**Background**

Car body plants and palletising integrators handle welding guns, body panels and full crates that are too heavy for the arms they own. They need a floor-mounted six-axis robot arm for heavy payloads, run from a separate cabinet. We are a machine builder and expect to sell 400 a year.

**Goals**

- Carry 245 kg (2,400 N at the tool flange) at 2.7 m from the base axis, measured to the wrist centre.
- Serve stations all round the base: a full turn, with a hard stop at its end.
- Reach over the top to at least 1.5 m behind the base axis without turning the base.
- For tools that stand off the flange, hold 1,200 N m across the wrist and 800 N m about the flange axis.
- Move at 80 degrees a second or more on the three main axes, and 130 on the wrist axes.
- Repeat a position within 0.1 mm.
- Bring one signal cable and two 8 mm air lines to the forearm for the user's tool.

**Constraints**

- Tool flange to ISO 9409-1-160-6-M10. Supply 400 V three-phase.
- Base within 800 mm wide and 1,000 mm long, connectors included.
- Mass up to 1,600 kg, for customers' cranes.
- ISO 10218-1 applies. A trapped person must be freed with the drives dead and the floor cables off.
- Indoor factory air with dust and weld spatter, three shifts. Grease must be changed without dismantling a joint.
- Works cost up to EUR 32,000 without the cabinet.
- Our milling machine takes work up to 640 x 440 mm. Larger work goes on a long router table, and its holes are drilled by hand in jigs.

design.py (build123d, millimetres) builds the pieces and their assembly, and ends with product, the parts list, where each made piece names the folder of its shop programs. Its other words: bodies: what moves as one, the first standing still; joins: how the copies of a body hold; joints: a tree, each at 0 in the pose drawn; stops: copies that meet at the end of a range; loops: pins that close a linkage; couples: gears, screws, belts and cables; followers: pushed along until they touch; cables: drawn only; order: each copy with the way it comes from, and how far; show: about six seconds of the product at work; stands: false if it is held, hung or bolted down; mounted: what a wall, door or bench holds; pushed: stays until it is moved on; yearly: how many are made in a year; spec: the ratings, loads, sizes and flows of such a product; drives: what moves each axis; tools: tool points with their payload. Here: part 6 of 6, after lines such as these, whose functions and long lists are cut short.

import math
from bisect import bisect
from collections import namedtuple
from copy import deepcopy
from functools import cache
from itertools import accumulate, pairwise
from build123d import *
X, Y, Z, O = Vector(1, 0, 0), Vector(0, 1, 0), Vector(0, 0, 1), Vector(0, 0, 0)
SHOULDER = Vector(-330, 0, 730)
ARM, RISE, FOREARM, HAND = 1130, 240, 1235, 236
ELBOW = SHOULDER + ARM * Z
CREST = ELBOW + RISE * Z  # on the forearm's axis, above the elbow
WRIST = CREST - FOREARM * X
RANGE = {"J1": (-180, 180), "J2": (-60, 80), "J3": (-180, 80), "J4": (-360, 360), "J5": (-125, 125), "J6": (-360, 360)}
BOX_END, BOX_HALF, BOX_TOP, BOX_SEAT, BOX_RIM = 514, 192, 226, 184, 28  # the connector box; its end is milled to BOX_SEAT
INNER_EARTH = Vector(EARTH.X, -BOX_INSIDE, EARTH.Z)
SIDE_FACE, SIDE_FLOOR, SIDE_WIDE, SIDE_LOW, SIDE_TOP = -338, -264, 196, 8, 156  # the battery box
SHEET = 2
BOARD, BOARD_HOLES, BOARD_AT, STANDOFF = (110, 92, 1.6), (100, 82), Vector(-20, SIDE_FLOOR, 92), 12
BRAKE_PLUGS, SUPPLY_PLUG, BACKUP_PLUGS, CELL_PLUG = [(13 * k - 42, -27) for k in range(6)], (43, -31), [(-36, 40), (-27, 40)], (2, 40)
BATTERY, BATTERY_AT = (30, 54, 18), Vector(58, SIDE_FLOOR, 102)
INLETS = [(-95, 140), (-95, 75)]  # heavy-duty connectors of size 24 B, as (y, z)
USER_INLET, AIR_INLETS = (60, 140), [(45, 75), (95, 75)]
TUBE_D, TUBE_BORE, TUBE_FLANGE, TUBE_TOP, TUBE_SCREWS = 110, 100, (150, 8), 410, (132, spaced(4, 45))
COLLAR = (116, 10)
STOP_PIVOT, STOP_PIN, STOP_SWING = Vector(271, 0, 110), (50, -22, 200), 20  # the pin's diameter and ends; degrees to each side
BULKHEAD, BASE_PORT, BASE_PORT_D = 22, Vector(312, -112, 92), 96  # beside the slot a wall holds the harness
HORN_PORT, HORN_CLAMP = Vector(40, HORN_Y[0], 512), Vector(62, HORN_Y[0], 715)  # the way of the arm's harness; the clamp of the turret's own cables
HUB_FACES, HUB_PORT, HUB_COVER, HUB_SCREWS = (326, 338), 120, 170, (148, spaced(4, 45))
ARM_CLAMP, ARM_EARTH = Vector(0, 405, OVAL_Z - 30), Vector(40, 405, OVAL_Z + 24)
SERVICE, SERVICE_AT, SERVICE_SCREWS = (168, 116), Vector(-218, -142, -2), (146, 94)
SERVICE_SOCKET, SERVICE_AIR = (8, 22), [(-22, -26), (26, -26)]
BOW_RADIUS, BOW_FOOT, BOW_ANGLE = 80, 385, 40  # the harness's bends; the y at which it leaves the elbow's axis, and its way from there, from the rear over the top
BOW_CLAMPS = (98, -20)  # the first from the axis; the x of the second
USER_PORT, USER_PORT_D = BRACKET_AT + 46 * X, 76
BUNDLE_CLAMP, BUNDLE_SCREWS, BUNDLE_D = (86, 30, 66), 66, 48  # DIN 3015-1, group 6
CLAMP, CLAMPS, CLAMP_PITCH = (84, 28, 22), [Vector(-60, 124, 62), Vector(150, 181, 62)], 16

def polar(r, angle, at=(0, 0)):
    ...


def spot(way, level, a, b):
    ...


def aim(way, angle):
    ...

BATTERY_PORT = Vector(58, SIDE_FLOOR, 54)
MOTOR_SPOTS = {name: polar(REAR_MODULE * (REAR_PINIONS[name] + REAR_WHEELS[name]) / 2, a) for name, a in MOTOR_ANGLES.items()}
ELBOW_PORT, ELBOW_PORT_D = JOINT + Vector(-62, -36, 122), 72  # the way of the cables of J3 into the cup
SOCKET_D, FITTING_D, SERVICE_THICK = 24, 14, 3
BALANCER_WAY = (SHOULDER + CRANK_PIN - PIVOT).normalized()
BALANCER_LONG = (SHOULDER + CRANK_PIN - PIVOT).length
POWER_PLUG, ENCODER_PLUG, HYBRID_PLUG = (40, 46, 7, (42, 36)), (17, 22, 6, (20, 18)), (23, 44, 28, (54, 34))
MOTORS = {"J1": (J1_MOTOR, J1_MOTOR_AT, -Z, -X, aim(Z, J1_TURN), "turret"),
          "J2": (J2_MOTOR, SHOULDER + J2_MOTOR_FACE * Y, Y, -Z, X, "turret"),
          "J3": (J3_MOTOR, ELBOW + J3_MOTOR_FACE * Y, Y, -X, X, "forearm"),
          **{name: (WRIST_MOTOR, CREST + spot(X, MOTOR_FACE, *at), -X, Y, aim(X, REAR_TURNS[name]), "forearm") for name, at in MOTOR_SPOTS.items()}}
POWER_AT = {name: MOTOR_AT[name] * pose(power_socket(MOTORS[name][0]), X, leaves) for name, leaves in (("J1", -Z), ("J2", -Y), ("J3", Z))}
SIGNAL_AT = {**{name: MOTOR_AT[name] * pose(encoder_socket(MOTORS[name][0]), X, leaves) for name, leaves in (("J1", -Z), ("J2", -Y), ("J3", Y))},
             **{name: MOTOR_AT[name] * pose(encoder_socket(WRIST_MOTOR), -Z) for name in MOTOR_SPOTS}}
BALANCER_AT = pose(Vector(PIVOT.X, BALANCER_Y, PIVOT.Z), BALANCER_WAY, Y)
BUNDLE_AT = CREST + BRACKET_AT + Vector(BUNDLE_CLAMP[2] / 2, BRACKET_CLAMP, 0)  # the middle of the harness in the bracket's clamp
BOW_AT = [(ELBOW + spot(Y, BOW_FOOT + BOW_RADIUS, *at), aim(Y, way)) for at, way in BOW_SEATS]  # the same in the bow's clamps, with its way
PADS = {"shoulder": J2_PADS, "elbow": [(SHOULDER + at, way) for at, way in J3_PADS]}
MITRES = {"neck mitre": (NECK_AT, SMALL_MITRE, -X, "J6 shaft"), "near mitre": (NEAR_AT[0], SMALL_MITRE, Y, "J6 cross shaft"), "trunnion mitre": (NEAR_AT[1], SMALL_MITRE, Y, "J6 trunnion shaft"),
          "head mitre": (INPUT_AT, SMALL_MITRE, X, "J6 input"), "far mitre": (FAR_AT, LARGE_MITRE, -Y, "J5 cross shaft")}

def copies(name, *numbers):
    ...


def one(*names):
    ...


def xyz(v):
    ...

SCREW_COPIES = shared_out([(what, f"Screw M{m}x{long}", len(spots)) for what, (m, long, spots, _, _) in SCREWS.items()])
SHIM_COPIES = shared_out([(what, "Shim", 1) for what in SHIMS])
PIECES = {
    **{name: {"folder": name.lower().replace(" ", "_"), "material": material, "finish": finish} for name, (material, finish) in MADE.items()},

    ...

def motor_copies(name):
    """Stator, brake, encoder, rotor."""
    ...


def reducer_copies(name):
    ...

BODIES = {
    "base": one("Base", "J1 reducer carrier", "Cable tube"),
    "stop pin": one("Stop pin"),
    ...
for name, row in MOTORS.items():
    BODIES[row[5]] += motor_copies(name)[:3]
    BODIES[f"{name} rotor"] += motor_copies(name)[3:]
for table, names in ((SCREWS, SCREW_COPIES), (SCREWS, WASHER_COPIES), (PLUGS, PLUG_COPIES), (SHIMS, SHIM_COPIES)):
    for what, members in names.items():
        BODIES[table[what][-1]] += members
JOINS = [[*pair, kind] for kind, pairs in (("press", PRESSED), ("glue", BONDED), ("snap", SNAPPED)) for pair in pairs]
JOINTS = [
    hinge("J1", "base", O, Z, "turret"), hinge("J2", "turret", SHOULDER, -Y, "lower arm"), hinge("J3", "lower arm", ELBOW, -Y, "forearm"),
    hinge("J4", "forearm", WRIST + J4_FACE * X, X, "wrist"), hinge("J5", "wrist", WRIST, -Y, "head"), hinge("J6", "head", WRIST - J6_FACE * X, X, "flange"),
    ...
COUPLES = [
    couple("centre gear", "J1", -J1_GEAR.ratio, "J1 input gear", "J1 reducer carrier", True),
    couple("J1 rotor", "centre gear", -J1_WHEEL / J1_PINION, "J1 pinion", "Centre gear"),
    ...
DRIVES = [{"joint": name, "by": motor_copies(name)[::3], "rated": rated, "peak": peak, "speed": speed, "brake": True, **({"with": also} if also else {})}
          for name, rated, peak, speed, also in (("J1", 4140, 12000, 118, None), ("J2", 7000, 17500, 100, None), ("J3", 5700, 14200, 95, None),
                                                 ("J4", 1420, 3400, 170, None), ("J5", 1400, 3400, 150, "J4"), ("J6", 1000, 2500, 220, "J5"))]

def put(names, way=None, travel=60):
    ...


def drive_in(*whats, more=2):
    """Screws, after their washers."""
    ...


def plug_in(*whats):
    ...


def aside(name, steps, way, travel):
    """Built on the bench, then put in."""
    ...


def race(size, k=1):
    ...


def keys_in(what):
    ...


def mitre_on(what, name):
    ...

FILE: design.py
def cartridge(k, sleeve_name, shaft_name, what):
    """A sleeve with its bearing, shaft and mitre gear."""
    way = MITRES[what][2]
    return [put(sleeve_name), put(race("3204", k), way, 35), put(shaft_name, -way, 160), *mitre_on(what, f"Mitre gear-{k}")]


def pads_on(name):
    return [step for k, (_, way) in enumerate(PADS[name], 1) for step in (put(f"{name.capitalize()} pad-{k}", way, 10), *drive_in(f"{name} pad {k}", more=14))]


def panel_fittings(k, way):
    return [put([f"User socket-{k}", *copies("Air fitting", 2 * k - 1, 2 * k)], way, 20), put([f"Socket nut-{k}", *copies("Fitting nut", 2 * k - 1, 2 * k)], -way, 20)]


def motor_on(name, pinion, travel=140):
    way = MOTORS[name][2]
    return aside(f"{name} motor", [put(motor_copies(name)), put(pinion, way, 90), *drive_in(f"{name} pinion")], -way, travel) + drive_in(f"{name} motor")


ORDER = [
    put("Base"), put("Stop pin", Z, 160), *drive_in("stop pin"), *plug_in("J1 drain"),
    *aside("turret", [
        put("Turret"), put("J1 seal", Z, 20),
        *aside("J1 reducer", [put(reducer_copies("J1")), put("Centre gear", Z, 20), *drive_in("centre gear"), put(race("61826"), Z, 25)], -Z, 180), *drive_in("J1 case"),
        *plug_in("deck", "shoulder"), *pads_on("shoulder"), put("Balancer pin-1", Y, 60), put("Pin cap-3", -Y, 20), *drive_in("rear pin")], Z, 80),
    *drive_in("J1 carrier"), put("Cable tube", -Z, 420), *drive_in("cable tube"), put("Tube collar", Z, 25),
    *motor_on("J1", "J1 pinion"),
    *aside("lower arm", [
        put("Lower arm"), *plug_in("hubs", "J2 drain", "J3 drain"), put(reducer_copies("J2")[:2], -Y, 80), put(reducer_copies("J3")[:2], -Y, 90), *drive_in("J2 case", "J3 case"),
        put("Elbow dowel", -Y, 25), *pads_on("elbow"), put("Balancer pin-2", Y, 60), put("Pin cap-4", -Y, 12), *drive_in("front pin")], Y, 260),
    *drive_in("J2 carrier"), *motor_on("J2", "J2 input gear", 420),
    # The balancer is fitted empty, with the arm upright, and is charged afterwards.
    *aside("balancer", [put(["Balancer cylinder", "Balancer rod"]), put(race("22208", 1), Y, 40), put(race("22208", 2), Y, 40), put(copies("Eye circlip", 1, 2), Y, 12)], Y, 70),
    put(copies("Eye spacer", 1, 2), Y, 15), put(copies("Pin cap", 1, 2), Y, 20), *drive_in("rear eye", "front eye"),
    *aside("forearm", [
        put("Forearm"), *plug_in("chamber", "elbow", "J4", "J4 wall"), put("Guard tube", X, 640), put("J4 back seal", -X, 120),
        # The shafts pass their seals under a fitting sleeve, before their front keys go in.
        *aside("J4 tube", [put("J4 tube"), put("Circlip 55-1", X, 55), put(race("6011"), X, 55), put("Outer tube seal-1", -X, 8), put("Outer tube seal-2", X, 25), put("Needle bearing", X, 20),
                           *keys_in("J4 tube rear")], X, 1200),
        *drive_in("J4 keepers"), put("J4 gear", X, 35), put("Circlip 55-2", X, 20), *keys_in("J4 tube front"),
        put(reducer_copies("J4"), -X, 100), *aside("blue ring", [put("Blue ring"), put("J4 seal", -X, 15)], -X, 70), *drive_in("blue ring"),
        *aside("output hub", [put("Output hub"), put("Fork dowel", -X, 20)], -X, 40), *drive_in("J4 carrier"),
        *aside("J5 tube", [put("J5 tube"), put("Tube seal-1", -X, 8), put("Circlip 35-3", X, 30), *keys_in("J5 tube rear"), put("J5 gear", X, 30), put("Circlip 35-4", X, 8)], X, 1400),
        put("Circlip 35-2", -X, 45), put(race("6007"), -X, 45), *drive_in("J5 keepers"), put("Tube shim", -X, 30), *keys_in("J5 tube front"), put("Tube mitre gear", -X, 30), put("Circlip 35-1", -X, 10),
        *aside("J6 shaft", [put("J6 shaft"), put("Steady bush", X, 700)], X, 1480), put("Tube seal-2", X, 45), put("Circlip 20-1", X, 40), *keys_in("J6 shaft rear"), put("J6 gear", X, 40),
        put("Bearing keeper", X, 25), put(SHIM_COPIES["J6 gear"], X, 15), put(race("6904"), X, 15), put("Circlip 20-2", X, 8),
        *keys_in("J6 shaft front"), put(one("Dowel", "Plate diamond pin"), X, 170), put("Motor plate", X, 170), *drive_in("motor plate", "J6 keeper"), *plug_in("motor plate"),
        *motor_on("J4", "End pinion"), *motor_on("J5", "Middle pinion"), *motor_on("J6", "Short pinion"),
        put("Elbow block", -X, 20), put(["Front tie plate", "Rear tie plate"], -Y, 20), *drive_in("elbow block", "tie plates")], -Y, 200),
    *drive_in("J3 carrier"), *motor_on("J3", "J3 input gear", 420),
    *aside("fork", [put("Wrist fork"), *aside("neck", cartridge(1, "Neck sleeve", "Neck shaft", "neck mitre"), X, 160), *drive_in("neck sleeve"), *plug_in("fork")], -X, 150),
    put(SCREW_COPIES["fork"], -X, 395),
    *aside("head", [
        put("Wrist head"), *plug_in("head"),
        *aside("J6 input", [*cartridge(4, "Head sleeve", "Input shaft", "head mitre"), *keys_in("J6 input")], -X, 200), *drive_in("head sleeve"),
        put("Trunnion needle bearing", -Y, 20), put("Trunnion seal", -Y, 10),
        put(reducer_copies("J6"), -X, 70), *drive_in("J6 case"),
        *aside("seal ring", [put("Seal ring"), put("J6 seal", -X, 12)], -X, 25), *drive_in("seal ring"), put("Tool flange", -X, 15), *drive_in("J6 outer", "J6 inner")], -X, 240),
    *aside("trunnion", cartridge(3, "Bearing sleeve-2", "Near pinion-2", "trunnion mitre"), -Y, 90),
    *aside("J6 cross shaft", cartridge(2, "Bearing sleeve-1", "Near pinion-1", "near mitre"), -Y, 90), *drive_in("sleeves"),
    *aside("near idler", [put("Near idler"), put(race("3202"), Y, 20), put("Idler pin", -Y, 35)], -Y, 35), put("Near cover", -Y, 20), *drive_in("near cover"),
    *aside("J5 reducer", [put(reducer_copies("J5")), put("Head dowel", -Y, 20)], Y, 85), *drive_in("J5 case"), *drive_in("J5 carrier", more=140),
    *keys_in("far wheel"), put("Far wheel", Y, 35), put(SHIM_COPIES["far wheel"], Y, 10),
    *aside("J5 cross shaft", [put("Cross sleeve"), put(race("6204", 1), -Y, 20), put("Bearing spacer", Y, 70), put(race("6204", 2), Y, 20), put("Far pinion", Y, 110), *mitre_on("far mitre", "Cross mitre gear")], Y, 120),
    put(one("Cover dowel", "Cover diamond pin"), Y, 20),
    *aside("far cover", [put("Far cover"), *plug_in("far cover"), put(race("6804"), -Y, 35),
                         *aside("far idler", [put("Far idler"), put(race("3202", 2), Y, 20), put("Idler stud", Y, 30), put("Circlip 15", -Y, 8)], -Y, 35), *drive_in("idler stud")], Y, 40), *drive_in("far cover"),
    # The harness is drawn in here, made up and tested, one plug after the other, before the covers, bushes and clamps close its way.
    put("Base cable bush", X, 25), put("Horn grommet", Y, 30), {"put": ["Bundle clamp-1"], "path": [[0, -12, 0], [0, 0, 260]]}, *drive_in("horn clamp"),
    put(["Forearm cable bush", *copies("Harness clamp", 1, 2)], Y, 25), *drive_in("harness clamps"), put("Harness bracket", Y, 25), *drive_in("harness bracket"),
    put("Bundle clamp-2", X, 20), *drive_in("bracket clamp"),
    put(copies("Bundle clamp", 3, 4), Y, 20), *drive_in("inner bow clamp", "outer bow clamp"), put(["Bundle clamp-5", "Earth washer-3"], -Y, 200), *drive_in("arm clamp", "arm earth", more=180),
    *aside("service plate", [put("Service plate"), *panel_fittings(2, -Y)], -Y, 30), *drive_in("service plate"),
    *[step for k, name in enumerate(("Entry grommet", "Elbow grommet"), 1) for step in aside(f"entry cover {k}", [put(f"Entry cover-{k}"), put(name, Y, 15)], Y, 20)], *drive_in("hub covers"), put("Oval cover", -Y, 35),
    *[put([f"Power plug-{k + 1}", f"Encoder plug-{k + 1}"], MOTORS[name][3], 10) for k, name in enumerate(("J1", "J2", "J3"))], put(copies("Hybrid plug", 1, 2, 3), X, 12),
    put("Earth washer-2", Y, 10), *drive_in("earth lead"),
    *aside("connector plate", [put("Connector plate"), put(copies("Heavy connector", 1, 2), X, 25), *drive_in("inlets"), *panel_fittings(1, X)], X, 40), *drive_in("near lip", "far lip"),
    put("Earth washer", -Y, 10), *drive_in("earth"),
    put(copies("Standoff", 1, 2, 3, 4), -Y, 90), put(["Brake board", "Battery"], -Y, 90), *drive_in("board", "battery"), put("Side cover", -Y, 20), put(copies("Thumb screw", 1, 2, 3, 4), -Y, 12),
]


def lane(stations, offset):
    """One cable's points (link, place, way) beside a harness's middle line, without twist. The harness starts toward -x, and the offset is (y, z) there."""
    points, beside, before = [], Vector(0, *offset), -X
    for link, at, way in stations:
        way = Vector(way).normalized()
        beside -= (before + way) * (beside.dot(way) / (1 + before.dot(way)))
        points.append((link, Vector(at) + beside, way))
        before = way
    return points


def plugged(link, place, plug):
    return link, (place * Pos(plug[3][0] / 2 + 12, 0, plug[2] + plug[3][1] / 2)).position, -place.x_axis.direction


def inlet_point(at, dy=0, dz=0):
    return "base", spot(X, BOX_END + SHEET - 16, at[0] + dy, at[1] + dz), -X


def cable(d, *points, finish="black rubber"):
    return {"d": d, "finish": finish, "through": [[link, xyz(at), xyz(Vector(way).normalized())] for link, at, way in points]}


# The harness is gripped at the base's bush, and twists from there through the cable tube to the horn. It loops into the shoulder's axis and runs up inside the lower arm,
# where a clamp holds it off the walls. From there it twists over 700 mm, through a ring on the elbow's axis, to the first clamp on the bracket's bow, which turns with the forearm
# and carries it round the hub to the clamp on the bracket's web
# The shoulder's loop hangs free; its middle is listed on the turret
# All lines are torsion cables with a polyurethane sheath; where they pass a bare wall (the elbow's cup, the battery box) they lie still
def riser(y):
    return [("base", BASE_PORT + Vector(8, y, 0), -X), ("base", BASE_PORT + Vector(-50, y, 0), -X), ("base", (80, y, BASE_PORT.Z), -X), ("base", (0, y, 172), Z), ("turret", (0, y, TUBE_TOP + COLLAR[1]), Z)]


def bow_clamp(k):
    at, way = BOW_AT[k]
    return [("forearm", at + side * (BOW_CLAMPS[0] - BOW_RADIUS) * way, way) for side in (-1, 1)]


BOW_TURN = BOW_AT[0][0] + BOW_RADIUS * aim(Y, BOW_ANGLE + 90)  # the middle of the harness's turn between the bow's clamps
BOW_TURN += (BUNDLE_AT.Z - BOW_RADIUS - BOW_TURN.Z) / BOW_AT[0][1].Z * BOW_AT[0][1]
TO_ARM = [*riser(17), ("turret", HORN_PORT - 8 * Y, Y), ("turret", HORN_PORT + 30 * Y, Y), ("turret", (10, 300, 470), (-0.3, 1, 0)), ("turret", (-110, 440, 560), (-1, 0.35, 0.8)),
         ("lower arm", SHOULDER + Vector(84, 440, -36), (-1, -0.3, 0.6)), ("lower arm", SHOULDER + (HUB_FACES[0] + 8) * Y, -Y), ("lower arm", SHOULDER + 290 * Y, -Y),
         ("lower arm", SHOULDER + Vector(0, 222, 75), (0, 0.1, 1)), ("lower arm", SHOULDER + Vector(0, 328, 330), (0, 0.3, 1)),
         *[("lower arm", SHOULDER + ARM_CLAMP + Vector(0, -BUNDLE_CLAMP[2] / 2, side * (BUNDLE_CLAMP[1] / 2 + 2)), Z) for side in (-1, 1)]]
CLIMB = [*TO_ARM, ("lower arm", SHOULDER + Vector(0, 316, 850), (0, -0.35, 1)),
         ("lower arm", ELBOW + Vector(0, 256, -BOW_RADIUS), Z), ("lower arm", ELBOW + (256 + BOW_RADIUS) * Y, Y), ("forearm", ELBOW + BOW_FOOT * Y, Y),
         *bow_clamp(0), *[("forearm", BOW_TURN + BOW_RADIUS * aim(Y, way - 90), aim(Y, way)) for way in ((BOW_ANGLE + 180) / 2, 180)], *bow_clamp(1),
         ("forearm", BUNDLE_AT + (BOW_FOOT + BOW_RADIUS - BUNDLE_AT.Y) * Y + BOW_RADIUS * X, -X),
         ("forearm", BUNDLE_AT + (BOW_FOOT - BUNDLE_AT.Y) * Y, -Y), ("forearm", BUNDLE_AT - (BUNDLE_CLAMP[1] / 2 + 4) * Y, -Y)]
CROSSING = [("forearm", CREST + USER_PORT + 8 * Y, -Y), ("forearm", CREST + USER_PORT - 18 * Y, -Y)]
RISE_TO_HORN = [*riser(-20), ("turret", (-36, -4, 550), (0, 0.35, 1)), ("turret", HORN_CLAMP - Vector(0, BUNDLE_CLAMP[2] / 2, BUNDLE_CLAMP[1] / 2 + 4), Z), ("turret", HORN_CLAMP + Vector(0, -BUNDLE_CLAMP[2] / 2, BUNDLE_CLAMP[1] / 2), Z)]


def in_bundle(k):
    """The place of the k-th of the eight lines that go on to the forearm: the thickest in the middle."""
    return polar(15, 360 * k / 7) if k else (0, 0)


def inside(k):
    return lane(CLIMB + CROSSING, in_bundle(k))


def outside(k, slot):
    """On along the forearm's side, through its two clamps."""
    clamped = [("forearm", CREST + at + Vector(side * (CLAMP[1] / 2 + 2), CLAMP[2] / 2, slot * CLAMP_PITCH), X) for at in CLAMPS for side in (-1, 1)]
    return [*lane(CLIMB, in_bundle(k)), ("forearm", CREST + Vector(-186, 196, 24 + slot * CLAMP_PITCH), (0.6, -0.7, 0.45)), *clamped]


def service_point(at):
    return "forearm", CREST + SERVICE_AT + Vector(at[0], 16 - SERVICE_THICK, at[1]), -Y


def board_point(plug, dx=1):
    return "base", BOARD_AT + Vector(plug[0] + dx, -STANDOFF - BOARD[2] - 6, plug[1]), Y

def board_lead(k, plug, connector):
    """A twin lead from a heavy connector's insert, through the bulkhead's port and the battery box's floor."""
    side, end = spot(Y, 0, *polar(6.5, 40 * k + 20)), board_point(plug)
    port = BATTERY_PORT + side
    arch = Vector((port.X + end[1].X) / 2, SIDE_FLOOR - 44 - 2 * k, (port.Z + end[1].Z) / 2)
    return cable(4, inlet_point(connector, side.X - 44, side.Z), *[("base", BASE_PORT + Vector(x, side.X, side.Z - 30), -X) for x in (8, -40)], ("base", port + 50 * Y, -Y), ("base", port - 6 * Y, -Y),
                 ("base", arch, (end[1].X - port.X, 0, end[1].Z - port.Z)), end)


# Rails, from the controller's cabinet through the two heavy connectors, but for the user's, which have inlets of their own:
#   400 V three-phase from six servo drivers, 65 A peak for J1 to J3 (6 mm2 cores) and 25 A for J4 to J6 (2.5 mm2), with the earth core;
#     J2 asks most: 59 A for its peak of 94 N m, and 355 V at its 3670 rpm;
#   24 V 6 A for the six brakes, from the cabinet's brake outputs, or for a rescue from the brake board, while its enable button and that of an axis are both held;
#   5 V 1 A for the six absolute encoders, from the drivers' encoder inputs; 3.6 V from the battery keeps their count;
#   24 V 3 A and air at 6 bar for the user's tool. The stop button, at the cabinet, opens the drivers' contactor and drops the brakes.
# Cables: J1, J2 and J3 each have one for motor and brake and one for the encoder; J4, J5 and J6 one hybrid cable each; the user has one cable and two hoses.
# The board's leads are spliced in behind the inserts, so that they work with the floor cables off: one to each brake's cores at the power connector,
# its 24 V at the signal connector, where the rescue battery plugs in, and a backup line to the encoders' cores at each of the two.
# Earth leads go from the power connector to screws of their own in the base and the lower arm; each motor's earth core bonds the link that carries it.
POWER_INLET, SIGNAL_INLET = INLETS
HYBRID_PLACES, LINE_PLACES = (5, 4, 6), (7, 3, 2, 1)
CABLES = [
    cable(16, inlet_point(POWER_INLET, -22, 7), *lane(RISE_TO_HORN, (8, 10)), ("turret", (49, 44, 780), (-0.5, -1, 0)), ("turret", (26, 0, 730), -Z), plugged("turret", POWER_AT["J1"], POWER_PLUG)),
    cable(7, inlet_point(SIGNAL_INLET, -20), *lane(RISE_TO_HORN, (-8, 10)), ("turret", (80, 36, 764), (0.2, -1, 0)), plugged("turret", SIGNAL_AT["J1"], ENCODER_PLUG)),
    cable(16, inlet_point(POWER_INLET, -5, 7), *lane(RISE_TO_HORN, (8, -10)), ("turret", (0, 46, 796), (-0.7, -0.8, 0)), ("turret", (-50, -150, 680), (0, -1, -0.6)), ("turret", (-170, -350, 601), (-1, -0.2, 0)),
          plugged("turret", POWER_AT["J2"], POWER_PLUG)),
    cable(7, inlet_point(SIGNAL_INLET, -8), *lane(RISE_TO_HORN, (-8, -10)), ("turret", (4, 36, 774), (-0.8, -0.7, 0)), ("turret", (-36, -150, 672), (0, -1, -0.6)), ("turret", (-180, -450, 657), (-1, -0.7, 0)),
          plugged("turret", SIGNAL_AT["J2"], ENCODER_PLUG)),
    *[cable(12, inlet_point(POWER_INLET, 13 * k - 18, -8), *outside(HYBRID_PLACES[k], slot), ("forearm", CREST + Vector(320, 204, 72 + slot * CLAMP_PITCH), X),
            ("forearm", CREST + Vector(470, 190, MOTOR_SPOTS[name][1] / 2 + 20), (0.4, -1, -0.2)), plugged("forearm", SIGNAL_AT[name], HYBRID_PLUG)) for k, (name, slot) in enumerate(zip(MOTOR_SPOTS, (0, 1, -1)))],
    cable(16, inlet_point(POWER_INLET, 12, 7), *inside(0), ("forearm", CREST + Vector(-186, 46, -42), (0.6, -0.7, -0.3)), ("forearm", CREST + Vector(-124, -8, -56), (0.8, -0.55, -0.1)),
          ("forearm", CREST + ELBOW_PORT + Vector(-14, 0, 4), (-0.1, -0.1, -1)), ("forearm", ELBOW + Vector(-112, -52, 60), (-0.5, -0.4, -0.8)), ("forearm", ELBOW + Vector(-129, -112, 6), (0, -1, -0.3)),
          plugged("forearm", POWER_AT["J3"], POWER_PLUG)),
    cable(7, inlet_point(SIGNAL_INLET, 4), *inside(LINE_PLACES[0]), ("forearm", CREST + Vector(-100, 4, -52), (0.8, -0.55, 0)), ("forearm", CREST + ELBOW_PORT + Vector(12, 0, 14), -Z),
          ("forearm", ELBOW + Vector(-60, -80, 106), (-0.4, -1, -0.2)), ("forearm", ELBOW + Vector(-108, -240, 62), -Y), ("forearm", ELBOW + Vector(-86, -298, 56), (0.8, -0.6, -0.1)), plugged("forearm", SIGNAL_AT["J3"], ENCODER_PLUG)),
    cable(9, inlet_point(USER_INLET), *inside(LINE_PLACES[1]), ("forearm", CREST + Vector(-214, 0, 52), -Y), service_point(SERVICE_SOCKET)),
    *[cable(8, inlet_point(AIR_INLETS[k]), *inside(LINE_PLACES[2 + k]), ("forearm", CREST + Vector(-236 + 30 * k, 0, -50), -Y), service_point(SERVICE_AIR[k]), finish="#3a78c8 plastic") for k in range(2)],
    cable(4, inlet_point(POWER_INLET, -48, -12), ("base", INNER_EARTH + Vector(8, 2.5, 0), -X), finish="#8fb81e rubber"),
    cable(4, inlet_point(POWER_INLET, 34, -10), *lane(TO_ARM, polar(21, 77)), ("lower arm", SHOULDER + ARM_EARTH + Vector(-16, -22, 20), (1, 0.6, 0)), ("lower arm", SHOULDER + ARM_EARTH + Vector(0, -2.5, 8), -Z), finish="#8fb81e rubber"),
    *[board_lead(k, *lead) for k, lead in enumerate([*[(plug, POWER_INLET) for plug in BRAKE_PLUGS], (SUPPLY_PLUG, SIGNAL_INLET), *zip(BACKUP_PLUGS, INLETS)])],
    *[cable(2, ("base", BATTERY_AT + Vector(0, -BATTERY[2], 10 + dz), -Y), board_point(CELL_PLUG, dx), finish=f"{colour} rubber") for dx, dz, colour in ((0, 4, "red"), (2.5, -4, "black"))],
]


product = {
    "name": "Six-axis heavy payload arm, 245 kg at 2.7 m",
    "yearly": 400,
    "pieces": PIECES,
    "bodies": BODIES,
    "joins": JOINS,
    "joints": JOINTS,
    "loops": [{"between": ["balancer rod", "lower arm"], "at": xyz(BALANCER_AT.position + BALANCER_LONG * BALANCER_WAY), "axis": xyz(Y)}],
    "couples": COUPLES,
    "stops": [{"joint": "stop pin", "at": at, "between": one("Stop pin", "Base")} for at in (0, 2 * STOP_SWING)],
    "followers": [{"joint": "stop pin", "between": one("Stop pin", "Turret"), "pushed": True}],
    "drives": DRIVES,
    "tools": [{"on": "Tool flange-1", "at": xyz(WRIST - HAND * X), "payload_kg": 245}],
    "cables": CABLES,
    "order": ORDER,
    "show": [{"move": {"J1": -45, "J2": 45, "J3": -5, "J5": 50}, "seconds": 1.5},
             {"move": {"J2": 5, "J3": -15, "J5": 100, "J6": 90}, "seconds": 1.1},
             {"move": {"J1": 70, "J2": -28, "J3": 30, "J4": 90, "J5": -40, "J6": -90}, "seconds": 1.8},
             {"move": {name: 0 for name in RANGE}, "seconds": 1.6}],
    "stands": False,
    "mounted": ["Base-1"],
    "spec": {"grams": 1200000, "volts": 400, "mates": [["Tool flange-1", "PCD 160"]], "loads": [{"on": "Tool flange-1", "newtons": 2400, "way": [0, 0, -1], "at": xyz(WRIST - HAND * X)}]},
}
